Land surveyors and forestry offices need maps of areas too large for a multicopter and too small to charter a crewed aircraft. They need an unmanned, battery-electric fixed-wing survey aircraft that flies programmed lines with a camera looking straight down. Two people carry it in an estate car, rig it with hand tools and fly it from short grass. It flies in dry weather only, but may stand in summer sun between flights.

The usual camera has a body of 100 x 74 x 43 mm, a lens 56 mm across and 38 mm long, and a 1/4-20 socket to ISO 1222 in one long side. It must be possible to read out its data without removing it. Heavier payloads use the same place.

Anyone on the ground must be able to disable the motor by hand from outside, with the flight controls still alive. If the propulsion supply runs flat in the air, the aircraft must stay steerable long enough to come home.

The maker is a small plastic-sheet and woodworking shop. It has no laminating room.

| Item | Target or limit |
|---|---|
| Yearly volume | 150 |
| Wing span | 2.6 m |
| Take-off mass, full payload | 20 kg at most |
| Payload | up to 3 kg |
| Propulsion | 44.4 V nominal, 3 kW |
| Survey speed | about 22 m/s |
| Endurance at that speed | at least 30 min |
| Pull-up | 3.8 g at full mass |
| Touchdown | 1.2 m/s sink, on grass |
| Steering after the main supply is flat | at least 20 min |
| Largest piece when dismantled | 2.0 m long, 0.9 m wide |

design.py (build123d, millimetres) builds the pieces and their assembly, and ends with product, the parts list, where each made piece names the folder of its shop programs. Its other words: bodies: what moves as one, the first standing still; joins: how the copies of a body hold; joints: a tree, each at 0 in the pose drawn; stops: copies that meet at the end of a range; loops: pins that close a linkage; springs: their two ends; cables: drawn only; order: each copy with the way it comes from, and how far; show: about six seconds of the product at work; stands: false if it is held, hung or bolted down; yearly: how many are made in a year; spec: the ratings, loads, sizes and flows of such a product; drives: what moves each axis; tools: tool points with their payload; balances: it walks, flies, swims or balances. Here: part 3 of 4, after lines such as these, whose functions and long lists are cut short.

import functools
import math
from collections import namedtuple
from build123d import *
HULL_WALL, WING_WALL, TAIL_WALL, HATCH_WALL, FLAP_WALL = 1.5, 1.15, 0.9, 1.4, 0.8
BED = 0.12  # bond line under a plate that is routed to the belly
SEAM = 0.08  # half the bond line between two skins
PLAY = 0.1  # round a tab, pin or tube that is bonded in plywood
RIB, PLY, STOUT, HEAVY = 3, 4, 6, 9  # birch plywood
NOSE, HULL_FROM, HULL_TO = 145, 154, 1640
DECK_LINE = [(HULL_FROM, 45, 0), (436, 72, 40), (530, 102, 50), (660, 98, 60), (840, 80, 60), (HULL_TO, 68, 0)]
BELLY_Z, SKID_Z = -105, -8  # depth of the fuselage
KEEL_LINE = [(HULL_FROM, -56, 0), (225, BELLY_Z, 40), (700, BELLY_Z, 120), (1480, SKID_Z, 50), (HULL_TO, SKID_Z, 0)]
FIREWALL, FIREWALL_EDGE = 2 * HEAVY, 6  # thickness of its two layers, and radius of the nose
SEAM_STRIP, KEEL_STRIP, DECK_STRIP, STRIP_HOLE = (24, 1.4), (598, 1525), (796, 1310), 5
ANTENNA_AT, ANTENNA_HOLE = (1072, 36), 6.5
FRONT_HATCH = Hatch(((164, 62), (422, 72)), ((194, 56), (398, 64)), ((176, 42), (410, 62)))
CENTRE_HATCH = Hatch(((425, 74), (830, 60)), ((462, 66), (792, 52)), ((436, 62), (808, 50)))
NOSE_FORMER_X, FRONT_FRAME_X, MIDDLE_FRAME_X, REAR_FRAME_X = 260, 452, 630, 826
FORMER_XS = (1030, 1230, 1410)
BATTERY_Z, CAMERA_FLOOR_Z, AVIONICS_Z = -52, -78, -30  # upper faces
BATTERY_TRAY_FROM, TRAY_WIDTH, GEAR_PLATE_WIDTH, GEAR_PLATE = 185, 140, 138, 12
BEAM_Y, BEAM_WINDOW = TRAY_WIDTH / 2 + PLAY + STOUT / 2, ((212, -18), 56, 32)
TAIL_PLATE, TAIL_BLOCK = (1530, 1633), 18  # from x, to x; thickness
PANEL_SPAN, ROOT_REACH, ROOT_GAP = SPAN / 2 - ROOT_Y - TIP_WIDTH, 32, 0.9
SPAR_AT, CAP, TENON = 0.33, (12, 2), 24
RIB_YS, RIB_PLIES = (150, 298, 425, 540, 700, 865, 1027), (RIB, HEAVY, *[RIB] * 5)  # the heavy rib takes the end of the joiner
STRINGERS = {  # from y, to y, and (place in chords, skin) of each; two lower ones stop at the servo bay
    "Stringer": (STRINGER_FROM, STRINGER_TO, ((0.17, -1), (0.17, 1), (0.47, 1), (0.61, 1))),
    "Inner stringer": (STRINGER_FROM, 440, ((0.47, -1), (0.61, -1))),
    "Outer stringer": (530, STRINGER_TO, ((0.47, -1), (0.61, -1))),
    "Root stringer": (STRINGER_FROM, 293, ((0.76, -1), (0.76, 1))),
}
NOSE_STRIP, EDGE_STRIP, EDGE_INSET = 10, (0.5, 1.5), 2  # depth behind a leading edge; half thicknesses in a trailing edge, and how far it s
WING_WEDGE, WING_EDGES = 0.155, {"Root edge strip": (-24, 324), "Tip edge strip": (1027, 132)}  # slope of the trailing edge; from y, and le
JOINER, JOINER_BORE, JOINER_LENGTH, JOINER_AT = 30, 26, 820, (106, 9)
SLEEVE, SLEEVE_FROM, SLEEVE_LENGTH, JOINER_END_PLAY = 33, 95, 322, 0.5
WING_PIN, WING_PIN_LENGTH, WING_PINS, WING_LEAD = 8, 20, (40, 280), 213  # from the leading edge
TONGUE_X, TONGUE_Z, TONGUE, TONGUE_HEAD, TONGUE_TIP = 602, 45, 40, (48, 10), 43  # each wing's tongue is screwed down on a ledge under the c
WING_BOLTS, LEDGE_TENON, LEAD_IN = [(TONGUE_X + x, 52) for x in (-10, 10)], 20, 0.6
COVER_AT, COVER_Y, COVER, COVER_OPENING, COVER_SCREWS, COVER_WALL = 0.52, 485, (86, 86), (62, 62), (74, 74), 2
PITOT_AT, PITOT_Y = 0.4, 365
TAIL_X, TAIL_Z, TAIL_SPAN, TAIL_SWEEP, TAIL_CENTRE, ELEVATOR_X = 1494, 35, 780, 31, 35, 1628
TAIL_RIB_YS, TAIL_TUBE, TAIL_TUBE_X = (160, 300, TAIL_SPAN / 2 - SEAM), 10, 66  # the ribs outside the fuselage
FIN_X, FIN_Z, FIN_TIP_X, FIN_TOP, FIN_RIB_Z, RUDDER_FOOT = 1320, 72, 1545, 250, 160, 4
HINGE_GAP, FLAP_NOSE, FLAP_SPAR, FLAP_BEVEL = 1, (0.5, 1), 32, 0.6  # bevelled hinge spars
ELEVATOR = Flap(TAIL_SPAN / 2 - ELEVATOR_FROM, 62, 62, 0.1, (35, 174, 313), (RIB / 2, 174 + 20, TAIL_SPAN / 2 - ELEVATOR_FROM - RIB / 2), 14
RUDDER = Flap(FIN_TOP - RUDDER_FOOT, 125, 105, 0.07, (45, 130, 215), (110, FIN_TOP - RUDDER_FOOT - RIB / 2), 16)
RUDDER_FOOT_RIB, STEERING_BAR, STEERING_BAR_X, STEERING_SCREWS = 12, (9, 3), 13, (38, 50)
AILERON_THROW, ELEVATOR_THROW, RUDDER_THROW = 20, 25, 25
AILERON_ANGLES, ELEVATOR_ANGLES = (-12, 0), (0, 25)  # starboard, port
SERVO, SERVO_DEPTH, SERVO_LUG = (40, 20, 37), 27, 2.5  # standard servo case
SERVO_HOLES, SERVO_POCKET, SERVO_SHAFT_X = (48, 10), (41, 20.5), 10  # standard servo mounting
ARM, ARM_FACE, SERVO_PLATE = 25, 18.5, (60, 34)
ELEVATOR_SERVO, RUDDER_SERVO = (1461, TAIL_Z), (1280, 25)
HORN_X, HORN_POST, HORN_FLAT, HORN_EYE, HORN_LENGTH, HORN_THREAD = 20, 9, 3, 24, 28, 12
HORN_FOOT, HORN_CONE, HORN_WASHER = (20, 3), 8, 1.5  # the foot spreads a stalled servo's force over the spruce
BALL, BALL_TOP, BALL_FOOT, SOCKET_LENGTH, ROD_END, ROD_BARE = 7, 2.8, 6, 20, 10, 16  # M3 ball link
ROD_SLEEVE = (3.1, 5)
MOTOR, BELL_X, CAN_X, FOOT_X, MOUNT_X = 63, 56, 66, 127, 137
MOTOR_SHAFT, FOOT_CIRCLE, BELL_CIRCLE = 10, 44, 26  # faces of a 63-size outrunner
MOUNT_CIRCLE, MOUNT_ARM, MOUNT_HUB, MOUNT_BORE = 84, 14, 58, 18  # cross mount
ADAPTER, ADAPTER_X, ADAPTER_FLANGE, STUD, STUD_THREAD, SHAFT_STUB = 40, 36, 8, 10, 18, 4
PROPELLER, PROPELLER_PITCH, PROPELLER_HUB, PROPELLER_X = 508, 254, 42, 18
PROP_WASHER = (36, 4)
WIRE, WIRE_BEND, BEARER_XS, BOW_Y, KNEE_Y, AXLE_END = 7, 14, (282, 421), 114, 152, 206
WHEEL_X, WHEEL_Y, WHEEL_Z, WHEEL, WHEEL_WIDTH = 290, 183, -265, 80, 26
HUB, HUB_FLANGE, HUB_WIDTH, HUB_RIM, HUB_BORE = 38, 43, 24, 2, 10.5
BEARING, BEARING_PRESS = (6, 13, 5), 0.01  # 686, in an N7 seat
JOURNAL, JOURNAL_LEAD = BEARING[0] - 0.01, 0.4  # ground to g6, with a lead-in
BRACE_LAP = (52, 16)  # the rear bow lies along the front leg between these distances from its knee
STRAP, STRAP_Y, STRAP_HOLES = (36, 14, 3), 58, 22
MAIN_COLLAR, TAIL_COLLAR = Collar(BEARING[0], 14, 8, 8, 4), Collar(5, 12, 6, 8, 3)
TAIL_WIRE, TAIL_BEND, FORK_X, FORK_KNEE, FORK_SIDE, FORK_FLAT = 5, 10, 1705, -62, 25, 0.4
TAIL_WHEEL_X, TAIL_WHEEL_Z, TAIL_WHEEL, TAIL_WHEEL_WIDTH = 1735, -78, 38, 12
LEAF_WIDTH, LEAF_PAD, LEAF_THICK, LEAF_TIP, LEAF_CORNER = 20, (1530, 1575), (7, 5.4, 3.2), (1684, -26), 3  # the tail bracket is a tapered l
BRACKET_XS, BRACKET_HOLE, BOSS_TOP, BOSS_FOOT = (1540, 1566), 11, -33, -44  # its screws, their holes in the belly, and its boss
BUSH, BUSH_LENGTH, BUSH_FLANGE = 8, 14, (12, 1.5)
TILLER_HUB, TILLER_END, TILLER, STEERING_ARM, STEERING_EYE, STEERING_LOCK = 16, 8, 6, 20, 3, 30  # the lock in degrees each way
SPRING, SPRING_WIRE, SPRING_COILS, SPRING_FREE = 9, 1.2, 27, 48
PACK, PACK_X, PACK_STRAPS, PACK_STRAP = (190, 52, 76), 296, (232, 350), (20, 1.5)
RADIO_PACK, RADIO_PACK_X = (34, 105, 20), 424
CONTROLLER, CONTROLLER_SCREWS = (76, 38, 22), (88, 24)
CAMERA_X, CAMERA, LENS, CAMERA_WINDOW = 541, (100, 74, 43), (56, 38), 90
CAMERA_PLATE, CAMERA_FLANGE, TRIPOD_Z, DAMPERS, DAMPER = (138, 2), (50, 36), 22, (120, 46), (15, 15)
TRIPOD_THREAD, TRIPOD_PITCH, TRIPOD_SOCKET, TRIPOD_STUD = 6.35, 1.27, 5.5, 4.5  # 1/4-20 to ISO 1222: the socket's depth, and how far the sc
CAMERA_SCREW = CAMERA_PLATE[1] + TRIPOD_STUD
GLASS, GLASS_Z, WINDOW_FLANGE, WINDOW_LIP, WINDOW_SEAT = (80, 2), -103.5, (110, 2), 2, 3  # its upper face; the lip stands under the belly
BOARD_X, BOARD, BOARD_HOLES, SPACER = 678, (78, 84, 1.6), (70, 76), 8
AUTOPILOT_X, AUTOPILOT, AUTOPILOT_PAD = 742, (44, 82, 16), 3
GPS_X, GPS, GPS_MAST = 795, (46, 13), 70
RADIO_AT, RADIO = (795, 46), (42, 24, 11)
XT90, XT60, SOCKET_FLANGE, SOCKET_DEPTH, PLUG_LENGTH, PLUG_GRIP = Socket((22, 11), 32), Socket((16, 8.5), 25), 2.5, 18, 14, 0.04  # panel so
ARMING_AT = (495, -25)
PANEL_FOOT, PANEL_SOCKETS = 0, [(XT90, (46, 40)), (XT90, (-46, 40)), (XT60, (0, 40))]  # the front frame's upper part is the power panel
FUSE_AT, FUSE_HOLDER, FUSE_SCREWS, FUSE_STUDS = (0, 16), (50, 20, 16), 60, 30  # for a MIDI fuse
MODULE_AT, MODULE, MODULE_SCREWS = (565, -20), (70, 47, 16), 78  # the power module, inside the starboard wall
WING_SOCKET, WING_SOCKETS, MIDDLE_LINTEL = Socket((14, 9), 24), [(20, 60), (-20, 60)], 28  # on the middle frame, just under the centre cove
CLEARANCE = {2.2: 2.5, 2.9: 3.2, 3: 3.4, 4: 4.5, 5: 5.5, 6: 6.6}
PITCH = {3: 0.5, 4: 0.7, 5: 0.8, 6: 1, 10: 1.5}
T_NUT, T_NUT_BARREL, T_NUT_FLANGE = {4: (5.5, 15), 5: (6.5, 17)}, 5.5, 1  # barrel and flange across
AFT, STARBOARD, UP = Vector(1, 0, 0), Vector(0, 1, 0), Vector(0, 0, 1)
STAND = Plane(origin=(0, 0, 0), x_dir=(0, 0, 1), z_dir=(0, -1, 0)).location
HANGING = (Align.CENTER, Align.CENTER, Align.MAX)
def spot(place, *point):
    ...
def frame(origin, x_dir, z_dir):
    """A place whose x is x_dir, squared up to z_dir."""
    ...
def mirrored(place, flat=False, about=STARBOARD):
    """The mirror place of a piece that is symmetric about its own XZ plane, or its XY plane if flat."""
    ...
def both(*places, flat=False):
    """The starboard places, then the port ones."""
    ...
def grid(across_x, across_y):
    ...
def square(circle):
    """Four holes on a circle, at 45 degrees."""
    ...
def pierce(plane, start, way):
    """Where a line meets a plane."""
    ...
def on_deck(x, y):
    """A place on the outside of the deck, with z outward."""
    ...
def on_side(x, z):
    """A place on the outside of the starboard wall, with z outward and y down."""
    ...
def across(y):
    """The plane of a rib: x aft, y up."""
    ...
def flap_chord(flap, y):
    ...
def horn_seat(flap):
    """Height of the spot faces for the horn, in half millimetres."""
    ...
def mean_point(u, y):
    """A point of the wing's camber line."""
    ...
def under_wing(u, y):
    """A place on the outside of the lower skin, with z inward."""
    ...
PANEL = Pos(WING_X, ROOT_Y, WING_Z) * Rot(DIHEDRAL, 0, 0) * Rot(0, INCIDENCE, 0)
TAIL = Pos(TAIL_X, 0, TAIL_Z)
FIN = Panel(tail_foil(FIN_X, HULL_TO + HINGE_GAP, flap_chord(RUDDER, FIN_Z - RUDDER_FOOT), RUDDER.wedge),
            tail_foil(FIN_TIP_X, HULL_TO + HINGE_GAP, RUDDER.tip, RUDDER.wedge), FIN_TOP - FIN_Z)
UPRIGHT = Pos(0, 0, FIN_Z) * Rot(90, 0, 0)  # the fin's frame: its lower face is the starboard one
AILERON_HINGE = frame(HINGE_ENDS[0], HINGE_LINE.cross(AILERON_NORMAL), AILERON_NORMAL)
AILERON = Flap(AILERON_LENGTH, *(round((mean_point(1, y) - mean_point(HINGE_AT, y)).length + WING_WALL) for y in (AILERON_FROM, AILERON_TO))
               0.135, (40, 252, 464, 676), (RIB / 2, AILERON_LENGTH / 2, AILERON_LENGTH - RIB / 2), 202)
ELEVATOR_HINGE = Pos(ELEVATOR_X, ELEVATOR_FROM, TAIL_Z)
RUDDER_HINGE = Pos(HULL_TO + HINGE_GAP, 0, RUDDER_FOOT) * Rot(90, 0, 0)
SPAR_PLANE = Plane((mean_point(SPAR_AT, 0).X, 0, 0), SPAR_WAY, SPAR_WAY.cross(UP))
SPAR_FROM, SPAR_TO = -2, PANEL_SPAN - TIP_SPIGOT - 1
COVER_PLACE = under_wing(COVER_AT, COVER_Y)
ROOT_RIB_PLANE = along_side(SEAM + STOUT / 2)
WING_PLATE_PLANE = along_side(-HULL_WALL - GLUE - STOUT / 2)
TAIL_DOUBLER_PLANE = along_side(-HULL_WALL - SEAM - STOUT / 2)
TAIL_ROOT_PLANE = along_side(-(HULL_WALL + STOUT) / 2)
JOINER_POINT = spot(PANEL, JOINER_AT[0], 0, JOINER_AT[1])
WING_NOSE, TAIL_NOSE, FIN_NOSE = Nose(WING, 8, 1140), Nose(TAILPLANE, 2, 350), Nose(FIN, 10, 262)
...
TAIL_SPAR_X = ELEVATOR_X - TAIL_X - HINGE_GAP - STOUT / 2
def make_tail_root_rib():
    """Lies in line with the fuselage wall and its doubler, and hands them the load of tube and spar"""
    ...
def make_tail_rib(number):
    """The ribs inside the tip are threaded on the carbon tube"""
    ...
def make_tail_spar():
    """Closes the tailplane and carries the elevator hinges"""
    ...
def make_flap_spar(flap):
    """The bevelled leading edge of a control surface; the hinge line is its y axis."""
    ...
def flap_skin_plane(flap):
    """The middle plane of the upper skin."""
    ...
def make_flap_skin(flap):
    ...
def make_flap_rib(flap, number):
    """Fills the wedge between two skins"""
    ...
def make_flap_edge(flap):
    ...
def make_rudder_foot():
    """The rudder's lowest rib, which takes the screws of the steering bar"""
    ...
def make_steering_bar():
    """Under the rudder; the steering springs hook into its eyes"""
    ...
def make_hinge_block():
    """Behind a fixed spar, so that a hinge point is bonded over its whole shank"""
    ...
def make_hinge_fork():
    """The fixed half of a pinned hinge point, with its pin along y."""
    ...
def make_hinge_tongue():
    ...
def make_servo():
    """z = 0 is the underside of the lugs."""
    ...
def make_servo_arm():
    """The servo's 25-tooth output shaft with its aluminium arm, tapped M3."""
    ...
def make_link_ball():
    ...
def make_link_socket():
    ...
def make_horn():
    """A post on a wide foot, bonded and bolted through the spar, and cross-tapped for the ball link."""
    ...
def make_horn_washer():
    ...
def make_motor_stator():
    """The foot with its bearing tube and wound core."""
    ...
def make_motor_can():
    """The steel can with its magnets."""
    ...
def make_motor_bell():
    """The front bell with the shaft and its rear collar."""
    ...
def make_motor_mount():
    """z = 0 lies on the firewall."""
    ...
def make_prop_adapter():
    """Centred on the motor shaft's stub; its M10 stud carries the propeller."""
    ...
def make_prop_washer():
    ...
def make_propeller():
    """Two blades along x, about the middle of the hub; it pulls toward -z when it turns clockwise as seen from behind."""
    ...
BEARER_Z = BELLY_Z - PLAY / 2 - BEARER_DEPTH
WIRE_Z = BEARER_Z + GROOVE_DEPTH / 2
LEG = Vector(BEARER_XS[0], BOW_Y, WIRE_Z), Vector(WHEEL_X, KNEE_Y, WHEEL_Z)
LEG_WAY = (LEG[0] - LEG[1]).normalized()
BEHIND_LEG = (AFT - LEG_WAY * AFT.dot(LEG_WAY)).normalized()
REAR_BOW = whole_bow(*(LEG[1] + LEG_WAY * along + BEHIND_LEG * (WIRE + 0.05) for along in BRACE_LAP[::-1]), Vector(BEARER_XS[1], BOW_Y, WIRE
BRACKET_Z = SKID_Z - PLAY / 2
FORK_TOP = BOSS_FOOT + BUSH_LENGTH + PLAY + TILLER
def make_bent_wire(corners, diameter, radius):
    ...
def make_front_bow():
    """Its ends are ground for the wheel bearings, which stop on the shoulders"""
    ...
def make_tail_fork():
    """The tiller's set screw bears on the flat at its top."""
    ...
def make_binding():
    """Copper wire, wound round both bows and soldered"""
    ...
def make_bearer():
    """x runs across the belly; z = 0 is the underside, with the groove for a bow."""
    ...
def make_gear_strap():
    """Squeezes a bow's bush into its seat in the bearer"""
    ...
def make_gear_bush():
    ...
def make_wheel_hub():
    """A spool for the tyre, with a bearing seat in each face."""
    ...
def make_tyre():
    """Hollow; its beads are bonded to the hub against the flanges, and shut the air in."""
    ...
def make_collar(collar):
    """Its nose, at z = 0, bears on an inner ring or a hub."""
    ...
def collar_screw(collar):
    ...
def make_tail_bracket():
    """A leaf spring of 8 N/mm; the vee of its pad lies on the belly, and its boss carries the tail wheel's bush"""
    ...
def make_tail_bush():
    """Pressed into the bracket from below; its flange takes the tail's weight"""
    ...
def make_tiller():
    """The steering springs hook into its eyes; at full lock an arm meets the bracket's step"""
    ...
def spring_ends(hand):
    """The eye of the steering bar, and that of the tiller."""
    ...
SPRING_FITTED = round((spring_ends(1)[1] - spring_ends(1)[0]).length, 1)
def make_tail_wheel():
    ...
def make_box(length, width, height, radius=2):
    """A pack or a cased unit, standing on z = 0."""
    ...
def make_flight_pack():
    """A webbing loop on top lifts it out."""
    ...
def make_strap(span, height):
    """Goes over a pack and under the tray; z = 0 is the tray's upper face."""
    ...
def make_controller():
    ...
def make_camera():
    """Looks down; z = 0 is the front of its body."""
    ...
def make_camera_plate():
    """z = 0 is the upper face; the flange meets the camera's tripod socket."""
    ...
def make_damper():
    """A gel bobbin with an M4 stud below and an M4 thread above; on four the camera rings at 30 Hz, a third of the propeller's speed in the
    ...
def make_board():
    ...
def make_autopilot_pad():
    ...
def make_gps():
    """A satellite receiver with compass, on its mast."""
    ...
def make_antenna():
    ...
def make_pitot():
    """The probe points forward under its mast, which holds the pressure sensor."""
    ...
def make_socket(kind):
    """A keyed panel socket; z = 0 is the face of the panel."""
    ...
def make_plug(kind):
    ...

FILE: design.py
def make_fuse_holder():
    with BuildPart() as holder:
        with BuildSketch():
            RectangleRounded(FUSE_SCREWS + 10, FUSE_HOLDER[1] - 6, 4)
            with GridLocations(FUSE_SCREWS, 0, 2, 1):
                Circle(CLEARANCE[3] / 2, mode=Mode.SUBTRACT)
        extrude(amount=SOCKET_FLANGE)
        add(make_box(*FUSE_HOLDER))
    return holder.part


def make_power_module():
    with BuildPart() as module:
        with BuildSketch():
            SlotOverall(MODULE_SCREWS + 10, 10)
            with GridLocations(MODULE_SCREWS, 0, 2, 1):
                Circle(CLEARANCE[3] / 2, mode=Mode.SUBTRACT)
        extrude(amount=SOCKET_FLANGE)
        add(make_box(*MODULE))
    return module.part


# ---------------------------------------------------------------- standard parts


def shank(d, length):
    return [(0, -length), (0.38 * d, -length), (d / 2, 0.12 * d - length), (d / 2, 0)]


def socketed(body, flats, top, depth):
    with BuildPart() as screw:
        add(body)
        with BuildSketch(Plane.XY.offset(top)):
            RegularPolygon(flats / 2, 6, major_radius=False)
        extrude(amount=-depth, mode=Mode.SUBTRACT)
    return screw.part


def make_cap_screw(d, length):
    head, flats = {3: (2.75, 2.5), 4: (3.5, 3), 5: (4.25, 4), 6.35: (4.75, 4.8)}[d]
    return socketed(turned(*shank(d, length), (head, 0), (head, 0.9 * d), (0.9 * head, d), (0, d)), flats, d, 0.55 * d)


def make_button_screw(d, length):
    head, top = 0.95 * d, 0.55 * d
    return socketed(turned(*shank(d, length), (head, 0), (head, 0.15 * top), (0.9 * head, 0.4 * top), (0.42 * head, top), (0, top)), 0.62 * d, top, 0.6 * top)


def make_flanged_screw(d, length):
    """ISO 7380-2."""
    flange, head, top = 1.18 * d, 0.9 * d, 0.55 * d
    return socketed(turned(*shank(d, length), (flange, 0), (flange, 0.2 * d), (head, 0.2 * d), (0.42 * head, top), (0, top)), 0.6 * d, top, 0.6 * top)


def make_countersunk_screw(d, length):
    return socketed(turned(*shank(d, length)[:3], (d / 2, -0.62 * d), (1.12 * d, 0), (0, 0)), 0.62 * d, 0, 0.44 * d)


def make_set_screw(d, length):
    return socketed(turned(*shank(d, length), (0, 0)), d / 2, 0, 0.39 * length)


def make_tapping_screw(d, length):
    head, top = 0.95 * d, 0.83 * d
    with BuildPart() as screw:
        add(turned((0, -length), (0.1 * d, -length), (d / 2, 0.8 * d - length), (d / 2, 0), (head, 0), (head, 0.58 * top), (0.66 * head, top), (0, top)))
        with Locations((0, 0, top)):
            for angle in (0, 90):
                Box(d, 0.2 * d, top, rotation=(0, 0, angle), mode=Mode.SUBTRACT)
    return screw.part


def make_nut(d):
    flats, height = {3: (5.5, 2.4), 10: (16, 8.4)}[d]
    with BuildPart() as nut:
        with BuildSketch():
            RegularPolygon(flats / 2, 6, major_radius=False)
        extrude(amount=height)
        add(turned((d / 2, 0), (flats / 2, 0), (0.6 * flats, 0.14 * height), (0.6 * flats, 0.86 * height), (flats / 2, height), (d / 2, height)), mode=Mode.INTERSECT)
    return nut.part


def make_lock_nut(d):
    """A nut with a nylon ring in its crown."""
    foot, top, height = {3: (2.6, 2.2, 4), 10: (7.5, 6.4, 11.4)}[d]
    with BuildPart() as nut:
        seat = add(make_nut(d)).bounding_box().max.Z
        add(turned((d / 2, seat), (foot, seat), (top, height), (d / 2, height)))
    return nut.part


def make_standoff():
    """M3, with its stud below z = 0."""
    with BuildPart() as standoff:
        with BuildSketch():
            RegularPolygon(5.5 / 2, 6, major_radius=False)
        extrude(amount=SPACER)
        Cylinder(1.5, SPACER, align=HANGING)
        with Locations((0, 0, SPACER)):
            Cylinder(1.5, SPACER - 2, align=HANGING, mode=Mode.SUBTRACT)
    return standoff.part


def make_t_nut(d):
    """Its flange lies on z = 0, its barrel in the plywood below."""
    barrel, flange = (size / 2 for size in T_NUT[d])
    return turned((d / 2, -T_NUT_BARREL), (barrel, -T_NUT_BARREL), (barrel, 0), (flange, 0), (flange, T_NUT_FLANGE), (d / 2, T_NUT_FLANGE))


def make_ring(inner, outer, length):
    """A washer, spacer, tube or bearing ring on z = 0."""
    return turned((inner / 2, 0), (outer / 2, 0), (outer / 2, length), (inner / 2, length))


def make_dowel(d, length):
    return turned((0, 0), (0.4 * d, 0), (d / 2, 0.1 * d), (d / 2, length - 0.1 * d), (0.4 * d, length), (0, length))


def make_rod(length):
    return turned(*shank(3, length), (0, 0))


# ---------------------------------------------------------------- places, in the aircraft's frame

FLIP = Rot(180, 0, 0)
PLACES = {}


def place(name, *places):
    """Notes where copies of a piece go, and gives their names."""
    before = len(PLACES.setdefault(name, []))
    PLACES[name] += places
    return [f"{name}-{before + k + 1}" for k in range(len(places))]


def cross_section(x):
    return Plane.YZ.offset(x).location


# Fuselage
for name in ("Starboard half", "Port half", "Front hatch", "Centre cover", "Keel strip", "Deck strip", "Chin grille"):
    place(name, Location())
place("Firewall", cross_section(NOSE))
place("Back plate", cross_section(HULL_FROM))
place("Motor beam", *both(across(BEAM_Y).location, flat=True))
place("Window frame", Pos(CAMERA_X, 0, BELLY_Z + LINING))
place("Window glass", Pos(CAMERA_X, 0, GLASS_Z) * FLIP)
place("Nose former", cross_section(NOSE_FORMER_X))
place("Front frame", cross_section(FRONT_FRAME_X))
place("Middle frame", cross_section(MIDDLE_FRAME_X))
place("Rear frame", cross_section(REAR_FRAME_X))
for number, x in enumerate(FORMER_XS, 1):
    place(f"Former {number}", cross_section(x))
GEAR_PLATE_Z = BELLY_Z + HULL_WALL + BED
place("Gear plate", Pos(0, 0, GEAR_PLATE_Z))
place("Battery tray", Pos(0, 0, BATTERY_Z - PLY / 2))
place("Camera floor", Pos(0, 0, CAMERA_FLOOR_Z - STOUT / 2))
place("Avionics tray", Pos(0, 0, AVIONICS_Z - PLY / 2))
place("Wing plate", *both(WING_PLATE_PLANE.location, flat=True))
place("Wing ledge", *both(Pos(0, 0, LEDGE_Z), flat=True))
place("Tail doubler", *both(TAIL_DOUBLER_PLANE.location, flat=True))
TAIL_SERVOS = [*both(on_side(*ELEVATOR_SERVO)), on_side(*RUDDER_SERVO)]
place("Servo plate", TAIL_SERVOS[2] * Pos(0, 0, -HULL_WALL - SEAM - STOUT / 2))
TAIL_PLATE_Z = SKID_Z + HULL_WALL + BED
place("Tail plate", Pos(0, 0, TAIL_PLATE_Z))
place("Fin post", cross_section(HULL_TO - STOUT / 2))
place("Fin rib", UPRIGHT * across(FIN_RIB_Z - FIN_Z - RIB / 2).location)
place("Fin tip rib", UPRIGHT * across(FIN.span - RIB / 2).location)
place("Fin nose strip", UPRIGHT * nose_place(FIN_NOSE))
HATCH_SEATS = both(*hatch_screws(FRONT_HATCH), *hatch_screws(CENTRE_HATCH))
place("Hatch pad", *[seat * Pos(0, 0, -HULL_WALL - SEAM - STOUT / 2) for seat in HATCH_SEATS])
place("Hatch nut", *[seat * Pos(0, 0, -HULL_WALL - SEAM - STOUT) * FLIP for seat in HATCH_SEATS])
place("Hatch screw", *[seat * Pos(0, 0, PLAY + HATCH_WALL) for seat in HATCH_SEATS])

# Wing
for side, hand in zip(("Starboard", "Port"), both(PANEL)):
    for name in ("upper skin", "lower skin", "wing tip"):
        place(f"{side} {name}", hand)
for side, hand in zip(("Starboard", "Port"), both(PANEL * COVER_PLACE)):
    place(f"{side} servo cover", hand)
place("Root rib", *both(ROOT_RIB_PLANE.location, flat=True))
for number, y in enumerate(RIB_YS, 1):
    place(f"Wing rib {number}", *both(PANEL * across(y).location, flat=True))
place("Spar web", *both(PANEL * SPAR_PLANE.location, flat=True))
CAP_ENDS = [[cap_point(y, side, CAP[1] / 2) for y in (SPAR_FROM + 0.5, SPAR_TO)] for side in (-1, 1)]
place("Spar cap", *both(*[PANEL * frame(a, b - a, (b - a).cross(UP).cross(b - a)) for a, b in CAP_ENDS]))
place("Rear spar", *both(PANEL * AILERON_HINGE * cross_section(-HINGE_GAP - STOUT / 2), flat=True))
for name, (start, _, rows) in STRINGERS.items():
    place(name, *both(*[PANEL * stringer_place(u, side, start) for u, side in rows]))
for side, hand in zip(("Starboard", "Port"), both(PANEL * nose_place(WING_NOSE))):
    place(f"{side} nose strip", hand)
for name, (start, _) in WING_EDGES.items():
    place(name, *both(PANEL * along_edge(mean_point(1, start), mean_point(1, PANEL_SPAN), mean_point(1, start) - mean_point(0.97, start)), flat=True))
place("Servo frame", *both(PANEL * COVER_PLACE * Pos(0, 0, WING_WALL + 0.2 + STOUT / 2)))
place("Cover screw", *both(*[PANEL * COVER_PLACE * Pos(x, y, -COVER_WALL) * FLIP for x, y in grid(*COVER_SCREWS)]))
place("Root fillet", *both(FILLET_PLACE, flat=True))
place("Joiner", frame((JOINER_POINT.X, -JOINER_LENGTH / 2, JOINER_POINT.Z), AFT, STARBOARD))
place("Joiner sleeve", *both(frame((JOINER_POINT.X, SLEEVE_FROM, JOINER_POINT.Z), AFT, STARBOARD)))
place("Sleeve plug", *both(frame((JOINER_POINT.X, JOINER_LENGTH / 2 + JOINER_END_PLAY + PLY / 2, JOINER_POINT.Z), AFT, STARBOARD)))
place("Wing pin", *both(*[frame(root_point(x) - STARBOARD * WING_PIN_LENGTH / 2, AFT, STARBOARD) for x in WING_PINS]))
place("Wing tongue", *both(Pos(0, 0, TONGUE_Z), flat=True))
place("Wing nut", *both(*[Pos(x, y, LEDGE_Z - HEAVY / 2) * FLIP for x, y in WING_BOLTS]))
place("Wing bolt", *both(*[Pos(x, y, TONGUE_Z + STOUT / 2) for x, y in WING_BOLTS]))
place("Pitot probe", PANEL * under_wing(PITOT_AT, PITOT_Y) * Pos(0, 0, -0.05))

# Tailplane
place("Tailplane skin", TAIL * FLIP, TAIL)
place("Tail rib 1", *both(frame(pierce(TAIL_ROOT_PLANE, TAIL.position, STARBOARD), AFT, TAIL_ROOT_PLANE.z_dir), flat=True))
place("Tail nose strip", *both(TAIL * Pos(0, TAIL_CENTRE, 0) * nose_place(TAIL_NOSE), flat=True))
for number, y in enumerate(TAIL_RIB_YS, 2):
    place(f"Tail rib {number}", *both(TAIL * across(y - RIB / 2).location, flat=True))
place("Tail spar", TAIL * cross_section(TAIL_SPAR_X))
TAIL_TUBE_LENGTH = 600
place("Tail tube", TAIL * frame((TAIL_TUBE_X, -TAIL_TUBE_LENGTH / 2, 0), AFT, STARBOARD))

# Control surfaces with their servos and linkages. face: the side that has the horn; eye: the way along the hinge to its ball; arm: the arm's neutral angle
Control = namedtuple("Control", "name kind flap hinge face eye servo arm throw angle port")
CONTROLS = [
    *[Control(f"{side} aileron", "Aileron", AILERON, PANEL * AILERON_HINGE, -1, 1, PANEL * COVER_PLACE * COVER_SERVO, 90, AILERON_THROW, angle, side == "port")
      for side, angle in zip(("starboard", "port"), AILERON_ANGLES)],
    *[Control(f"{side} elevator", "Elevator", ELEVATOR, ELEVATOR_HINGE, 1, -1, TAIL_SERVOS[0], -90, ELEVATOR_THROW, angle, side == "port")
      for side, angle in zip(("starboard", "port"), ELEVATOR_ANGLES)],
    Control("rudder", "Rudder", RUDDER, RUDDER_HINGE, -1, -1, TAIL_SERVOS[2], 90, RUDDER_THROW, 0, False),
]

def horn_place(control, angle):
    """The horn's foot, with x toward its ball."""
    flap, face = control.flap, control.face
    return control.hinge * Rot(0, angle, 0) * frame((HORN_X, flap.horn, face * horn_seat(flap)), STARBOARD * control.eye, UP * face)


def horn_ball(control, angle):
    return horn_place(control, angle) * frame((HORN_FLAT + BALL_FOOT, 0, HORN_EYE), UP, AFT)


def arm_place(control, turn):
    return control.servo * Pos(SERVO_SHAFT_X, 0, 0) * Rot(0, 0, control.arm + turn)


def arm_ball(control, turn):
    return arm_place(control, turn) * Pos(ARM, 0, ARM_FACE + BALL_FOOT)


def link_length(control, angle=0, turn=0):
    return (horn_ball(control, angle).position - arm_ball(control, turn).position).length


def arm_turn(control, angle):
    """How far the servo stands from neutral when its surface stands at angle."""
    low, high = -60, 60
    slack = lambda turn: link_length(control, angle, turn) - link_length(control)
    for _ in range(30):
        middle = (low + high) / 2
        low, high = (middle, high) if slack(middle) * slack(low) > 0 else (low, middle)
    return low


def rod_length(control):
    return round(link_length(control) - 2 * ROD_END)


def place_control(control):
    """Places a control surface with its servo and linkage."""
    flap, kind, parts = control.flap, control.kind, {}

    def put(name, *places, flat=False):
        role = name.removeprefix(f"{kind} ").rstrip(" 123")
        parts[role] = parts.get(role, []) + place(name, *[mirrored(one, flat) if control.port else one for one in places])

    surface, turn = control.hinge * Rot(0, control.angle, 0), arm_turn(control, control.angle)
    skin = flap_skin_plane(flap).location
    put(f"{kind} spar", surface, flat=True)
    put(f"{kind} skin", surface * mirrored(skin, True, UP), surface * skin, flat=True)
    for number, y in enumerate(flap.ribs, 1):
        put(f"{kind} rib" if flap.root == flap.tip else f"{kind} rib {number}", surface * across(y).location, flat=True)
    put(f"{kind} edge strip", surface * along_edge(*(Vector(flap_chord(flap, y), y, 0) for y in (EDGE_INSET, flap.length))), flat=True)
    behind = [control.hinge * Pos(-HINGE_GAP - STOUT, y, 0) for y in flap.hinges]
    put("Hinge block", behind[0] * Rot(90 if kind == "Rudder" else 0, 0, 0), *behind[1:])  # the rudder's lowest lies crosswise, over the tailplane
    put("Hinge fork", *[control.hinge * Pos(0, y, 0) for y in flap.hinges])
    put("Hinge tongue", *[surface * Pos(0, y, 0) for y in flap.hinges])
    horn = horn_place(control, control.angle)
    put("Horn", horn)
    put("Horn washer", horn * FLIP * Pos(0, 0, 2 * horn_seat(flap) + HORN_WASHER / 2))
    put(f"{kind} horn bolt", horn * FLIP * Pos(0, 0, 2 * horn_seat(flap) + HORN_WASHER))
    put("Servo", control.servo)
    put("Servo arm", arm_place(control, turn))
    put("Servo screw", *[control.servo * Pos(x, y, SERVO_LUG) for x, y in grid(*SERVO_HOLES)])
    balls = arm_ball(control, turn), horn_ball(control, control.angle)
    put("Link ball", *balls)
    put("Arm screw", balls[0] * Pos(0, 0, BALL_TOP))
    put("Eye screw", balls[1] * Pos(0, 0, BALL_TOP))
    way = (balls[1].position - balls[0].position).normalized()
    sockets = [frame(ball.position, way * sign, way.cross(Plane(ball).z_dir).cross(way)) for ball, sign in zip(balls, (1, -1))]
    put("Link socket", *sockets)
    put("Rod nut", *[socket * frame((SOCKET_LENGTH, 0, 0), UP, AFT) for socket in sockets])
    rod = frame((balls[0].position + balls[1].position + way * rod_length(control)) / 2, Plane(balls[0]).z_dir, way)
    put(f"{kind} rod", rod)
    if kind != "Aileron":  # a bonded tube keeps the long rods from buckling
        put(f"{kind} rod sleeve", rod * FLIP * Pos(0, 0, ROD_BARE))
    if kind == "Rudder":
        put("Rudder foot", surface * across(RUDDER_FOOT_RIB / 2).location)
        put("Steering bar", surface * across(-STEERING_BAR[1] / 2).location)
        put("Bar screw", *[surface * across(-STEERING_BAR[1]).location * Pos(x, 0) for x in STEERING_SCREWS])
    return parts


CONTROL_PARTS = [place_control(control) for control in CONTROLS]

# Propeller drive
SHAFT = cross_section(0)
for name in ("Motor stator", "Motor can", "Motor bell", "Prop adapter"):
    place(name, SHAFT)
place("Motor mount", SHAFT * Pos(0, 0, NOSE))
place("Foot screw", *[SHAFT * Pos(x, y, NOSE) for x, y in square(FOOT_CIRCLE)])
place("Mount screw", *[SHAFT * Pos(x, y, MOUNT_X) * FLIP for x, y in square(MOUNT_CIRCLE)])
place("Mount nut", *[SHAFT * Pos(x, y, NOSE + FIREWALL) for x, y in square(MOUNT_CIRCLE)])
place("Adapter screw", *[SHAFT * Pos(x, y, BELL_X - ADAPTER_FLANGE) * FLIP for x, y in square(BELL_CIRCLE)])
place("Propeller", SHAFT * Pos(0, 0, (PROPELLER_X + ADAPTER_X) / 2))
place("Prop washer", SHAFT * Pos(0, 0, PROPELLER_X - PROP_WASHER[1]))
place("Prop nut", SHAFT * Pos(0, 0, PROPELLER_X - PROP_WASHER[1]) * FLIP)

# Undercarriage
for name in ("Front bow", "Rear bow", "Tail fork", "Tail bracket"):
    place(name, Location())
place("Binding", *both(frame(LEG[1] + LEG_WAY * (BRACE_LAP[1] + 1) + BEHIND_LEG * (WIRE + 0.05) / 2, BEHIND_LEG, LEG_WAY)))
place("Bearer", *[Pos(x, 0, BEARER_Z) * Rot(0, 0, 90) for x in BEARER_XS])
place("Gear bush", *both(*[frame((x, STRAP_Y, WIRE_Z), AFT, STARBOARD) for x in BEARER_XS]))
place("Gear strap", *both(*[Pos(x, STRAP_Y, BEARER_Z - STRAP[2] / 2) for x in BEARER_XS]))
place("Gear screw", *both(*[Pos(x, y, BEARER_Z - STRAP[2]) * FLIP for x, y in GEAR_SCREWS]))
place("Gear nut", *both(*[Pos(x, y, GEAR_PLATE_Z + GEAR_PLATE) for x, y in GEAR_SCREWS]))
AXLE = frame((WHEEL_X, WHEEL_Y, WHEEL_Z), AFT, STARBOARD)
place("Wheel hub", *both(AXLE))
place("Tyre", *both(AXLE))
for name in ("Bearing inner ring", "Bearing outer ring"):
    place(name, *both(*[AXLE * turn * Pos(0, 0, HUB_WIDTH / 2 - BEARING[2]) for turn in (FLIP, Location())]))
place("Wheel collar", *both(AXLE * Pos(0, 0, HUB_WIDTH / 2)))
TAIL_AXLE = frame((TAIL_WHEEL_X, 0, TAIL_WHEEL_Z), AFT, STARBOARD)
place("Tail wheel", TAIL_AXLE)
place("Bracket screw", *[Pos(x, 0, BRACKET_Z - LEAF_THICK[0]) * FLIP for x in BRACKET_XS])
place("Bracket nut", *[Pos(x, 0, TAIL_PLATE_Z + TAIL_BLOCK) for x in BRACKET_XS])
place("Steering spring", *[frame(start, STARBOARD, end - start) for start, end in map(spring_ends, (1, -1))])
place("Tail bush", Pos(FORK_X, 0, BOSS_FOOT))
place("Tiller", Pos(FORK_X, 0, FORK_TOP - TILLER / 2))
place("Tail collar", Pos(FORK_X, 0, BOSS_FOOT - BUSH_FLANGE[1] - PLAY / 2) * Rot(0, 0, -90) * FLIP,
      *[TAIL_AXLE * turn * Pos(0, 0, TAIL_WHEEL_WIDTH / 2 + PLAY) for turn in (Location(), FLIP)])
place("Wheel set screw", *[collar * frame((JOURNAL / 2 + 4, 0, collar_screw(MAIN_COLLAR)), UP, AFT) for collar in PLACES["Wheel collar"]])
place("Tail set screw", *[collar * frame((TAIL_WIRE / 2 + 4, 0, collar_screw(TAIL_COLLAR)), UP, AFT) for collar in PLACES["Tail collar"]],
      PLACES["Tiller"][0] * frame((TAIL_WIRE / 2 - FORK_FLAT + 4, 0, 0), UP, AFT))

# Equipment
place("Flight pack", *both(Pos(PACK_X, PACK[1] / 2, BATTERY_Z)))
place("Pack strap", *[Pos(x, 0, BATTERY_Z) for x in PACK_STRAPS])
place("Radio pack", Pos(RADIO_PACK_X, 0, BATTERY_Z))
place("Radio strap", Pos(RADIO_PACK_X, 0, BATTERY_Z) * Rot(0, 0, 90))
place("Pack stop", *[Pos(0, 0, BATTERY_Z) * cross_section(x) for x, _ in PACK_STOPS])
PANEL_FRONT, PANEL_BACK = (cross_section(FRONT_FRAME_X + side * STOUT / 2) for side in (-1, 1))
for kind, (y, z) in PANEL_SOCKETS:
    for role in ("socket", "plug"):
        place(f"{'Pack' if kind == XT90 else 'Radio'} {role}", PANEL_FRONT * Pos(y, z) * FLIP)
place("Fuse holder", PANEL_BACK * Pos(*FUSE_AT))
MIDDLE_FRONT, MIDDLE_BACK = (cross_section(MIDDLE_FRAME_X + side * STOUT / 2) for side in (-1, 1))
for role in ("socket", "plug"):
    place(f"Wing {role}", *[MIDDLE_BACK * Pos(y, z) for y, z in WING_SOCKETS])
place("Panel screw", *[PANEL_FRONT * Pos(y, z, -SOCKET_FLANGE) * FLIP for y, z in SOCKET_HOLES], *[PANEL_BACK * Pos(y, z, SOCKET_FLANGE) for y, z in FUSE_HOLES],
      *[MIDDLE_BACK * Pos(y, z, SOCKET_FLANGE) for y, z in WING_SOCKET_HOLES])
place("Panel nut", *[PANEL_BACK * Pos(y, z) for y, z in SOCKET_HOLES], *[PANEL_FRONT * Pos(y, z) * FLIP for y, z in FUSE_HOLES],
      *[MIDDLE_FRONT * Pos(y, z) * FLIP for y, z in WING_SOCKET_HOLES])
place("Speed controller", SHAFT * Pos(0, 0, NOSE + FIREWALL))
place("Controller screw", *[SHAFT * Pos(x, y, NOSE + FIREWALL + 2) for x, y in grid(*CONTROLLER_SCREWS)])
CAMERA_Z = CAMERA_FLOOR_Z + DAMPER[1] + CAMERA_PLATE[1]
place("Camera plate", Pos(CAMERA_X, 0, CAMERA_Z))
place("Camera", Pos(CAMERA_X, 0, CAMERA_Z))
place("Camera screw", frame((CAMERA_X, CAMERA[1] / 2 + CAMERA_PLATE[1], CAMERA_Z + TRIPOD_Z), AFT, STARBOARD))
place("Damper", *[Pos(CAMERA_X + x, y, CAMERA_FLOOR_Z) for x, y in grid(*DAMPERS)])
place("Damper nut", *[damper * Pos(0, 0, -STOUT) * FLIP for damper in PLACES["Damper"]])
place("Damper screw", *[damper * Pos(0, 0, DAMPER[1] + CAMERA_PLATE[1]) for damper in PLACES["Damper"]])
place("Distribution board", Pos(BOARD_X, 0, AVIONICS_Z + SPACER))
place("Board standoff", *[Pos(x, y, AVIONICS_Z) for x, y in BOARD_SCREWS])
place("Standoff nut", *[Pos(x, y, AVIONICS_Z - PLY) * FLIP for x, y in BOARD_SCREWS])
place("Board screw", *[Pos(x, y, AVIONICS_Z + SPACER + BOARD[2]) for x, y in BOARD_SCREWS])
place("Autopilot pad", Pos(AUTOPILOT_X, 0, AVIONICS_Z + AUTOPILOT_PAD / 2))
place("Autopilot", Pos(AUTOPILOT_X, 0, AVIONICS_Z + AUTOPILOT_PAD))
place("Satellite receiver", Pos(GPS_X, 0, AVIONICS_Z))
place("Telemetry radio", Pos(*RADIO_AT, AVIONICS_Z))
place("Control receiver", mirrored(Pos(*RADIO_AT, AVIONICS_Z)))
place("Antenna", on_deck(*ANTENNA_AT) * Pos(0, 0, 0.05))
place("Arming socket", on_side(*ARMING_AT))
place("Arming plug", on_side(*ARMING_AT))
place("Power module", on_side(*MODULE_AT) * Pos(0, 0, -HULL_WALL) * FLIP)
WALL_SCREWS = [(on_side(*ARMING_AT) * Pos(x * XT90.screws / 2, 0), SOCKET_FLANGE, 0) for x in (-1, 1)]  # with what each grips outside and inside the wall
WALL_SCREWS += [(on_side(*MODULE_AT) * Pos(x * MODULE_SCREWS / 2, 0), 0, SOCKET_FLANGE) for x in (-1, 1)]
place("Socket screw", *[seat * Pos(0, 0, outside) for seat, outside, _ in WALL_SCREWS])
place("Socket nut", *[seat * Pos(0, 0, -HULL_WALL - within) * FLIP for seat, _, within in WALL_SCREWS])


def copies(name, piece):
    return [STAND * one * piece for one in PLACES[name]]


if __name__ == "__main__":
    assembly = Compound(children=[
        *copies("Starboard half", make_fuselage_half(1)),  # Starboard half
        *copies("Port half", make_fuselage_half(-1)),  # Port half
        *copies("Front hatch", make_hatch(FRONT_HATCH)),  # Front hatch
        *copies("Centre cover", make_hatch(CENTRE_HATCH)),  # Centre cover
        *copies("Firewall", make_firewall()),  # Firewall
        *copies("Back plate", make_back_plate()),  # Back plate
        *copies("Motor beam", make_motor_beam()),  # Motor beam
        *copies("Keel strip", make_seam_strip(KEEL_LINE, KEEL_STRIP)),  # Keel strip
        *copies("Deck strip", make_seam_strip(DECK_LINE, DECK_STRIP)),  # Deck strip
        *copies("Chin grille", make_chin_grille()),  # Chin grille
        *copies("Window frame", make_window_frame()),  # Window frame
        *copies("Window glass", make_glass()),  # Window glass
        *copies("Nose former", make_nose_former()),  # Nose former
        *copies("Front frame", make_front_frame()),  # Front frame
        *copies("Middle frame", make_middle_frame()),  # Middle frame
        *copies("Rear frame", make_rear_frame()),  # Rear frame
        *copies("Former 1", make_former(1)),  # Former 1
        *copies("Former 2", make_former(2)),  # Former 2
        *copies("Former 3", make_former(3)),  # Former 3
        *copies("Gear plate", make_gear_plate()),  # Gear plate
        *copies("Battery tray", make_battery_tray()),  # Battery tray
        *copies("Camera floor", make_camera_floor()),  # Camera floor
        *copies("Avionics tray", make_avionics_tray()),  # Avionics tray
        *copies("Wing plate", make_wing_plate()),  # Wing plate
        *copies("Wing ledge", make_wing_ledge()),  # Wing ledge
        *copies("Tail doubler", make_tail_doubler()),  # Tail doubler
        *copies("Servo plate", make_servo_plate()),  # Servo plate
        *copies("Tail plate", make_tail_plate()),  # Tail plate
        *copies("Fin post", make_fin_post()),  # Fin post
        *copies("Fin rib", make_fin_rib(FIN_RIB_Z)),  # Fin rib
        *copies("Fin tip rib", make_fin_rib(FIN_TOP)),  # Fin tip rib
        *copies("Fin nose strip", make_nose_strip(FIN_NOSE)),  # Fin nose strip
        *copies("Hatch pad", make_hatch_pad()),  # Hatch pad
        *copies("Hatch nut", make_t_nut(4)),  # Hatch nut
        *copies("Hatch screw", make_button_screw(4, 10)),  # Hatch screw
        *copies("Starboard upper skin", make_wing_skin(1, 1)),  # Starboard upper skin
        *copies("Starboard lower skin", make_wing_skin(-1, 1)),  # Starboard lower skin
        *copies("Port upper skin", make_wing_skin(1, -1)),  # Port upper skin
        *copies("Port lower skin", make_wing_skin(-1, -1)),  # Port lower skin
        *copies("Starboard wing tip", make_wing_tip(1)),  # Starboard wing tip
        *copies("Port wing tip", make_wing_tip(-1)),  # Port wing tip
        *copies("Root rib", make_root_rib()),  # Root rib
        *copies("Wing rib 1", make_wing_rib(1)),  # Wing rib 1
        *copies("Wing rib 2", make_wing_rib(2)),  # Wing rib 2
        *copies("Wing rib 3", make_wing_rib(3)),  # Wing rib 3
        *copies("Wing rib 4", make_wing_rib(4)),  # Wing rib 4
        *copies("Wing rib 5", make_wing_rib(5)),  # Wing rib 5
        *copies("Wing rib 6", make_wing_rib(6)),  # Wing rib 6
        *copies("Wing rib 7", make_wing_rib(7)),  # Wing rib 7
        *copies("Spar web", make_spar_web()),  # Spar web
        *copies("Spar cap", make_spar_cap()),  # Spar cap
        *copies("Rear spar", make_rear_spar()),  # Rear spar
        *copies("Stringer", make_stringer("Stringer")),  # Stringer
        *copies("Inner stringer", make_stringer("Inner stringer")),  # Inner stringer
        *copies("Outer stringer", make_stringer("Outer stringer")),  # Outer stringer
        *copies("Root stringer", make_stringer("Root stringer")),  # Root stringer
        *copies("Starboard nose strip", make_nose_strip(WING_NOSE)),  # Starboard nose strip
        *copies("Port nose strip", make_nose_strip(WING_NOSE, -1)),  # Port nose strip
        *copies("Root edge strip", make_edge_strip(WING_WEDGE, WING_EDGES["Root edge strip"][1])),  # Root edge strip
        *copies("Tip edge strip", make_edge_strip(WING_WEDGE, WING_EDGES["Tip edge strip"][1])),  # Tip edge strip
        *copies("Servo frame", make_servo_frame()),  # Servo frame
        *copies("Starboard servo cover", make_servo_cover(1)),  # Starboard servo cover
        *copies("Port servo cover", make_servo_cover(-1)),  # Port servo cover
        *copies("Cover screw", make_tapping_screw(2.2, 9.5)),  # Cover screw
        *copies("Root fillet", make_root_fillet()),  # Root fillet
        *copies("Joiner", make_joiner()),  # Joiner
        *copies("Joiner sleeve", make_joiner_sleeve()),  # Joiner sleeve
        *copies("Sleeve plug", make_sleeve_plug()),  # Sleeve plug
        *copies("Wing pin", make_dowel(WING_PIN, WING_PIN_LENGTH)),  # Wing pin
        *copies("Wing nut", make_t_nut(5)),  # Wing nut
        *copies("Wing tongue", make_wing_tongue()),  # Wing tongue
        *copies("Wing bolt", make_flanged_screw(5, 16)),  # Wing bolt
        *copies("Pitot probe", make_pitot()),  # Pitot probe
        *copies("Tailplane skin", make_tailplane_skin()),  # Tailplane skin
        *copies("Tail rib 1", make_tail_root_rib()),  # Tail rib 1
        *copies("Tail rib 2", make_tail_rib(2)),  # Tail rib 2
        *copies("Tail rib 3", make_tail_rib(3)),  # Tail rib 3
        *copies("Tail rib 4", make_tail_rib(4)),  # Tail rib 4
        *copies("Tail nose strip", make_nose_strip(TAIL_NOSE)),  # Tail nose strip
        *copies("Tail spar", make_tail_spar()),  # Tail spar
        *copies("Tail tube", make_ring(TAIL_TUBE - 2, TAIL_TUBE, TAIL_TUBE_LENGTH)),  # Tail tube
        *copies("Aileron spar", make_flap_spar(AILERON)),  # Aileron spar
        *copies("Aileron skin", make_flap_skin(AILERON)),  # Aileron skin
        *copies("Aileron edge strip", make_flap_edge(AILERON)),  # Aileron edge strip
        *copies("Aileron rib 1", make_flap_rib(AILERON, 1)),  # Aileron rib 1
        *copies("Aileron rib 2", make_flap_rib(AILERON, 2)),  # Aileron rib 2
        *copies("Aileron rib 3", make_flap_rib(AILERON, 3)),  # Aileron rib 3
        *copies("Elevator spar", make_flap_spar(ELEVATOR)),  # Elevator spar
        *copies("Elevator skin", make_flap_skin(ELEVATOR)),  # Elevator skin
        *copies("Elevator edge strip", make_flap_edge(ELEVATOR)),  # Elevator edge strip
        *copies("Elevator rib", make_flap_rib(ELEVATOR, 1)),  # Elevator rib
        *copies("Rudder spar", make_flap_spar(RUDDER)),  # Rudder spar
        *copies("Rudder skin", make_flap_skin(RUDDER)),  # Rudder skin
        *copies("Rudder edge strip", make_flap_edge(RUDDER)),  # Rudder edge strip
        *copies("Rudder rib 1", make_flap_rib(RUDDER, 1)),  # Rudder rib 1
        *copies("Rudder rib 2", make_flap_rib(RUDDER, 2)),  # Rudder rib 2
        *copies("Rudder foot", make_rudder_foot()),  # Rudder foot
        *copies("Steering bar", make_steering_bar()),  # Steering bar
        *copies("Bar screw", make_tapping_screw(2.9, 13)),  # Bar screw
        *copies("Hinge block", make_hinge_block()),  # Hinge block
        *copies("Hinge fork", make_hinge_fork()),  # Hinge fork
        *copies("Hinge tongue", make_hinge_tongue()),  # Hinge tongue
        *copies("Horn", make_horn()),  # Horn
        *copies("Horn washer", make_horn_washer()),  # Horn washer
        *copies("Aileron horn bolt", make_button_screw(4, 25)),  # Aileron horn bolt
        *copies("Elevator horn bolt", make_button_screw(4, 16)),  # Elevator horn bolt
        *copies("Rudder horn bolt", make_button_screw(4, 20)),  # Rudder horn bolt
        *copies("Servo", make_servo()),  # Servo
        *copies("Servo arm", make_servo_arm()),  # Servo arm
        *copies("Servo screw", make_tapping_screw(2.2, 9.5)),  # Servo screw
        *copies("Link ball", make_link_ball()),  # Link ball
        *copies("Link socket", make_link_socket()),  # Link socket
        *copies("Rod nut", make_nut(3)),  # Rod nut
        *copies("Arm screw", make_cap_screw(3, 12)),  # Arm screw
        *copies("Eye screw", make_cap_screw(3, 16)),  # Eye screw
        *copies("Aileron rod", make_rod(rod_length(CONTROLS[0]))),  # Aileron rod
        *copies("Elevator rod", make_rod(rod_length(CONTROLS[2]))),  # Elevator rod
        *copies("Rudder rod", make_rod(rod_length(CONTROLS[4]))),  # Rudder rod
        *copies("Elevator rod sleeve", make_ring(*ROD_SLEEVE, rod_length(CONTROLS[2]) - 2 * ROD_BARE)),  # Elevator rod sleeve
        *copies("Rudder rod sleeve", make_ring(*ROD_SLEEVE, rod_length(CONTROLS[4]) - 2 * ROD_BARE)),  # Rudder rod sleeve
        *copies("Motor stator", make_motor_stator()),  # Motor stator
        *copies("Motor can", make_motor_can()),  # Motor can
        *copies("Motor bell", make_motor_bell()),  # Motor bell
        *copies("Motor mount", make_motor_mount()),  # Motor mount
        *copies("Foot screw", make_countersunk_screw(4, 16)),  # Foot screw
        *copies("Mount screw", make_cap_screw(5, 30)),  # Mount screw
        *copies("Mount nut", make_t_nut(5)),  # Mount nut
        *copies("Prop adapter", make_prop_adapter()),  # Prop adapter
        *copies("Adapter screw", make_cap_screw(4, 16)),  # Adapter screw
        *copies("Propeller", make_propeller()),  # Propeller
        *copies("Prop washer", make_prop_washer()),  # Prop washer
        *copies("Prop nut", make_lock_nut(10)),  # Prop nut
        *copies("Front bow", make_front_bow()),  # Front bow
        *copies("Rear bow", make_bent_wire(REAR_BOW, WIRE, WIRE_BEND)),  # Rear bow
        *copies("Binding", make_binding()),  # Binding
        *copies("Bearer", make_bearer()),  # Bearer
        *copies("Gear bush", make_gear_bush()),  # Gear bush
        *copies("Gear strap", make_gear_strap()),  # Gear strap
        *copies("Gear screw", make_cap_screw(5, 35)),  # Gear screw
        *copies("Gear nut", make_t_nut(5)),  # Gear nut
        *copies("Wheel hub", make_wheel_hub()),  # Wheel hub
        *copies("Tyre", make_tyre()),  # Tyre
        *copies("Bearing inner ring", make_ring(BEARING[0], 8.2, BEARING[2])),  # Bearing inner ring
        *copies("Bearing outer ring", make_ring(8.3, *BEARING[1:])),  # Bearing outer ring
        *copies("Wheel collar", make_collar(MAIN_COLLAR)),  # Wheel collar
        *copies("Wheel set screw", make_set_screw(4, 4)),  # Wheel set screw
        *copies("Tail bracket", make_tail_bracket()),  # Tail bracket
        *copies("Bracket screw", make_cap_screw(5, 30)),  # Bracket screw
        *copies("Bracket nut", make_t_nut(5)),  # Bracket nut
        *copies("Tail bush", make_tail_bush()),  # Tail bush
        *copies("Tail fork", make_tail_fork()),  # Tail fork
        *copies("Tiller", make_tiller()),  # Tiller
        *copies("Steering spring", make_ring(SPRING - 2 * SPRING_WIRE, SPRING, SPRING_FITTED)),  # Steering spring
        *copies("Tail wheel", make_tail_wheel()),  # Tail wheel
        *copies("Tail collar", make_collar(TAIL_COLLAR)),  # Tail collar
        *copies("Tail set screw", make_set_screw(3, 4)),  # Tail set screw
        *copies("Flight pack", make_flight_pack()),  # Flight pack
        *copies("Pack strap", make_strap(2 * PACK[1], PACK[2])),  # Pack strap
        *copies("Radio pack", make_box(*RADIO_PACK)),  # Radio pack
        *copies("Radio strap", make_strap(RADIO_PACK[0], RADIO_PACK[2])),  # Radio strap
        *copies("Pack stop", make_pack_stop()),  # Pack stop
        *copies("Pack socket", make_socket(XT90)),  # Pack socket
        *copies("Pack plug", make_plug(XT90)),  # Pack plug
        *copies("Radio socket", make_socket(XT60)),  # Radio socket
        *copies("Radio plug", make_plug(XT60)),  # Radio plug
        *copies("Wing socket", make_socket(WING_SOCKET)),  # Wing socket

        *copies("Wing plug", make_plug(WING_SOCKET)),  # Wing plug
        *copies("Fuse holder", make_fuse_holder()),  # Fuse holder
        *copies("Panel screw", make_button_screw(3, 14)),  # Panel screw
        *copies("Panel nut", make_lock_nut(3)),  # Panel nut
        *copies("Speed controller", make_controller()),  # Speed controller
        *copies("Controller screw", make_tapping_screw(2.9, 9.5)),  # Controller screw
        *copies("Camera plate", make_camera_plate()),  # Camera plate
        *copies("Camera", make_camera()),  # Camera
        *copies("Camera screw", make_cap_screw(TRIPOD_THREAD, CAMERA_SCREW)),  # Camera screw
        *copies("Damper", make_damper()),  # Damper
        *copies("Damper nut", make_t_nut(4)),  # Damper nut
        *copies("Damper screw", make_button_screw(4, 8)),  # Damper screw
        *copies("Distribution board", make_board()),  # Distribution board
        *copies("Board standoff", make_standoff()),  # Board standoff
        *copies("Standoff nut", make_lock_nut(3)),  # Standoff nut
        *copies("Board screw", make_button_screw(3, 6)),  # Board screw
        *copies("Autopilot pad", make_autopilot_pad()),  # Autopilot pad
        *copies("Autopilot", make_box(*AUTOPILOT, 6)),  # Autopilot
        *copies("Satellite receiver", make_gps()),  # Satellite receiver
        *copies("Telemetry radio", make_box(*RADIO)),  # Telemetry radio
        *copies("Control receiver", make_box(*RADIO)),  # Control receiver
        *copies("Antenna", make_antenna()),  # Antenna
        *copies("Arming socket", make_socket(XT90)),  # Arming socket
        *copies("Arming plug", make_plug(XT90)),  # Arming plug
        *copies("Socket screw", make_button_screw(3, 10)),  # Socket screw
        *copies("Socket nut", make_lock_nut(3)),  # Socket nut
        *copies("Power module", make_power_module()),  # Power module
    ])

# ---------------------------------------------------------------- the product


def at(point):
    return [round(v, 4) for v in spot(STAND, *point)]


def all_of(*names):
    return [f"{name}-{k + 1}" for name in names for k in range(len(PLACES[name]))]


def on_hand(hand, *names):
    """The copies on the starboard (1) or port (-1) side."""
    return [copy for name in names for copy in (all_of(name)[:len(PLACES[name]) // 2] if hand > 0 else all_of(name)[len(PLACES[name]) // 2:])]


def plane_of(copy):
    name, _, number = copy.rpartition("-")
    return Plane(PLACES[name][int(number) - 1])


def side_name(hand):
    return "Starboard" if hand > 0 else "Port"


def made(material, finish, *names):
    return {name: {"folder": name.lower().replace(" ", "_"), "material": material, "finish": finish} for name in names}


def standard(size, *names, finish="zinc steel"):
    return {name: {"bought": size, "finish": finish} for name in names}


def bought(what, finish, material, grams, *threads):
    return {"bought": what, "finish": finish, "material": material, "grams": grams, **({"threads": list(threads)} if threads else {})}


def thread(d, start, end, male=False, pitch=None):
    return {"male": male, "d": d, "pitch": pitch or PITCH[d], "from": list(start), "to": list(end)}


def t_nuts(d, grams, *names):
    return {name: bought(f"pronged T-nut M{d}", "zinc steel", "steel DC01", grams, thread(d, (0, 0, -T_NUT_BARREL), (0, 0, T_NUT_FLANGE))) for name in names}


HANDS = (1, -1)
FORMERS = [f"Former {k + 1}" for k in range(len(FORMER_XS))]
WING_RIBS = [f"Wing rib {k + 1}" for k in range(len(RIB_YS))]
TAIL_RIBS = [f"Tail rib {k + 1}" for k in range(len(TAIL_RIB_YS) + 1)]
AILERON_RIBS = WING_RIBS[2:-1]  # those that end on the rear spar
FRAMES = ["Nose former", "Front frame", "Middle frame", "Rear frame"]
OUTRUNNER = "brushless outrunner motor 6374, 170 rpm/V, 44 V 3 kW, with its two ball bearings"
SERVO_NAME = "standard digital servo 7.4 V (6 to 8.4 V), 2.5 N m, 0.17 s per 60 degrees, steel gears and two ball bearings, with aluminium arm"
HINGE_NAME, LINK_NAME = "pinned nylon hinge point 4.5 mm, barbed", "M3 ball link"

PIECES = {
    **made("ASA", "white plastic", "Starboard half", "Port half", "Front hatch", "Centre cover", "Starboard upper skin", "Starboard lower skin", "Port upper skin", "Port lower skin",
           "Tailplane skin", "Aileron skin", "Elevator skin", "Rudder skin", "Root fillet", "Keel strip", "Deck strip"),
    **made("PA12", "white paint", "Starboard wing tip", "Port wing tip", "Starboard servo cover", "Port servo cover", "Chin grille", "Window frame"),
    **made("plywood", "plywood", *FRAMES, *FORMERS, "Gear plate", "Battery tray", "Pack stop", "Camera floor", "Avionics tray", "Wing plate", "Servo plate", "Tail plate", "Fin rib", "Hatch pad",
           "Back plate", "Motor beam", "Wing ledge", "Wing tongue", "Tail doubler", WING_RIBS[0], *AILERON_RIBS, "Spar web", "Sleeve plug", "Servo frame", *TAIL_RIBS[:-1], "Aileron rib 2"),
    **made("plywood", "white paint", "Firewall", "Fin post", "Fin tip rib", "Root rib", WING_RIBS[1], WING_RIBS[-1], "Rear spar", TAIL_RIBS[-1], "Tail spar",
           "Aileron rib 1", "Aileron rib 3", "Elevator rib", "Rudder rib 1", "Rudder rib 2", "Rudder foot"),
    **made("spruce", "white paint", "Aileron spar", "Elevator spar", "Rudder spar"),
    **made("spruce", "spruce", *STRINGERS, *WING_EDGES, "Aileron edge strip", "Elevator edge strip", "Rudder edge strip", "Hinge block",
           "Starboard nose strip", "Port nose strip", "Tail nose strip", "Fin nose strip"),
    **made("aluminium 6061-T6", "black anodised aluminium", "Motor mount", "Horn", "Wheel hub", "Tiller", "Steering bar"),
    **made("aluminium 7075-T6", "black anodised aluminium", "Tail bracket"),
    **made("aluminium 6061-T6", "aluminium", "Prop washer", "Horn washer"),
    **made("aluminium 7075-T6", "aluminium", "Prop adapter"),
    **made("aluminium 5052-H32", "aluminium", "Camera plate"),
    **made("spring steel", "dark grey paint", "Front bow", "Rear bow", "Tail fork"),
    **made("stainless steel 304", "stainless steel", "Gear strap", "Steering spring"),
    **made("brass C360", "brass", "Wheel collar", "Tail collar", "Tail bush"),
    **made("acetal (POM)", "black plastic", "Bearer"),
    **made("foam", "black foam", "Autopilot pad"),
    **made("FR4", "green", "Distribution board"),
    **standard("ISO7380 M4x10", "Hatch screw", finish="stainless steel"),
    **standard("ISO7380 M4x8", "Damper screw"),
    **standard("ISO7380 M3x10", "Socket screw"),
    **standard("ISO7380 M3x14", "Panel screw"),
    **standard("ISO7380 M3x6", "Board screw"),
    **standard("ISO7380 M4x25", "Aileron horn bolt", finish="black zinc steel"),
    **standard("ISO7380 M4x16", "Elevator horn bolt", finish="black zinc steel"),
    **standard("ISO7380 M4x20", "Rudder horn bolt", finish="black zinc steel"),
    **standard("ISO4762 M3x12", "Arm screw"),
    **standard("ISO4762 M3x16", "Eye screw"),
    **standard("ISO4762 M4x16", "Adapter screw"),
    **standard("ISO4762 M5x30", "Mount screw", "Bracket screw", finish="black zinc steel"),
    **standard("ISO4762 M5x35", "Gear screw", finish="black zinc steel"),
    **standard("ISO10642 M4x16", "Foot screw"),
    **standard("ISO4026 M4x4", "Wheel set screw"),
    **standard("ISO4026 M3x4", "Tail set screw"),
    **standard("TAPPING 2.2x9.5", "Servo screw", "Cover screw"),
    **standard("TAPPING 2.9x9.5", "Controller screw"),
    **standard("TAPPING 2.9x13", "Bar screw"),
    **standard("ISO7040 M10", "Prop nut"),
    **standard("ISO10511 M3", "Socket nut", "Standoff nut", "Panel nut"),
    **standard("ISO4032 M3", "Rod nut"),
    **standard(f"ISO2338 {WING_PIN}x{WING_PIN_LENGTH}", "Wing pin", finish="stainless steel"),
    **standard("BEARING 686", "Bearing inner ring", "Bearing outer ring", finish="steel"),
    **{f"{control.kind} rod": {"bought": f"ROD M3x{rod_length(control)}", "finish": "zinc steel"} for control in CONTROLS},
    **t_nuts(4, 2, "Hatch nut", "Damper nut"),
    **t_nuts(5, 3, "Mount nut", "Gear nut", "Wing nut", "Bracket nut"),
    "Wing bolt": bought("flanged button head screw ISO 7380-2 M5 x 16", "zinc steel", "steel", 3.6, thread(5, (0, 0, 0), (0, 0, -16), True)),
    "Motor stator": bought(OUTRUNNER, "black anodised aluminium", "aluminium", 520, *[thread(4, (x, y, MOUNT_X), (x, y, MOUNT_X - 9)) for x, y in square(FOOT_CIRCLE)]),
    "Motor can": bought(OUTRUNNER, "bright steel", "steel", 260),
    "Motor bell": bought(OUTRUNNER, "black anodised aluminium", "aluminium", 120, *[thread(4, (x, y, BELL_X), (x, y, BELL_X + 9)) for x, y in square(BELL_CIRCLE)]),
    "Propeller": bought("beech propeller 20 x 10 inch, 10 mm bore", "#a8642c paint", "beech", 85),
    "Servo": bought(SERVO_NAME, "black plastic", "PA6-GF30", 64),
    "Servo arm": bought(SERVO_NAME, "black anodised aluminium", "aluminium", 7, thread(3, (ARM, 0, ARM_FACE), (ARM, 0, ARM_FACE - 3.5))),
    "Hinge fork": bought(HINGE_NAME, "white plastic", "PA6", 0.5),
    "Hinge tongue": bought(HINGE_NAME, "white plastic", "PA6", 0.4),
    "Link ball": bought(LINK_NAME, "brass", "brass", 1.4),
    "Link socket": bought(LINK_NAME, "black plastic", "PA6", 0.6, thread(3, (SOCKET_LENGTH, 0, 0), (7, 0, 0))),
    "Joiner": bought(f"carbon fibre tube {JOINER} x {JOINER_BORE} x {JOINER_LENGTH}", "black plastic", "carbon fibre", 225),
    "Joiner sleeve": bought(f"phenolic sleeve tube {SLEEVE} x {JOINER + 2 * PLAY} x {SLEEVE_LENGTH}", "#8a5a30 plastic", "phenolic laminate", 60),
    "Spar cap": bought("pultruded carbon fibre strip {} x {}".format(*CAP), "black plastic", "carbon fibre", 43),
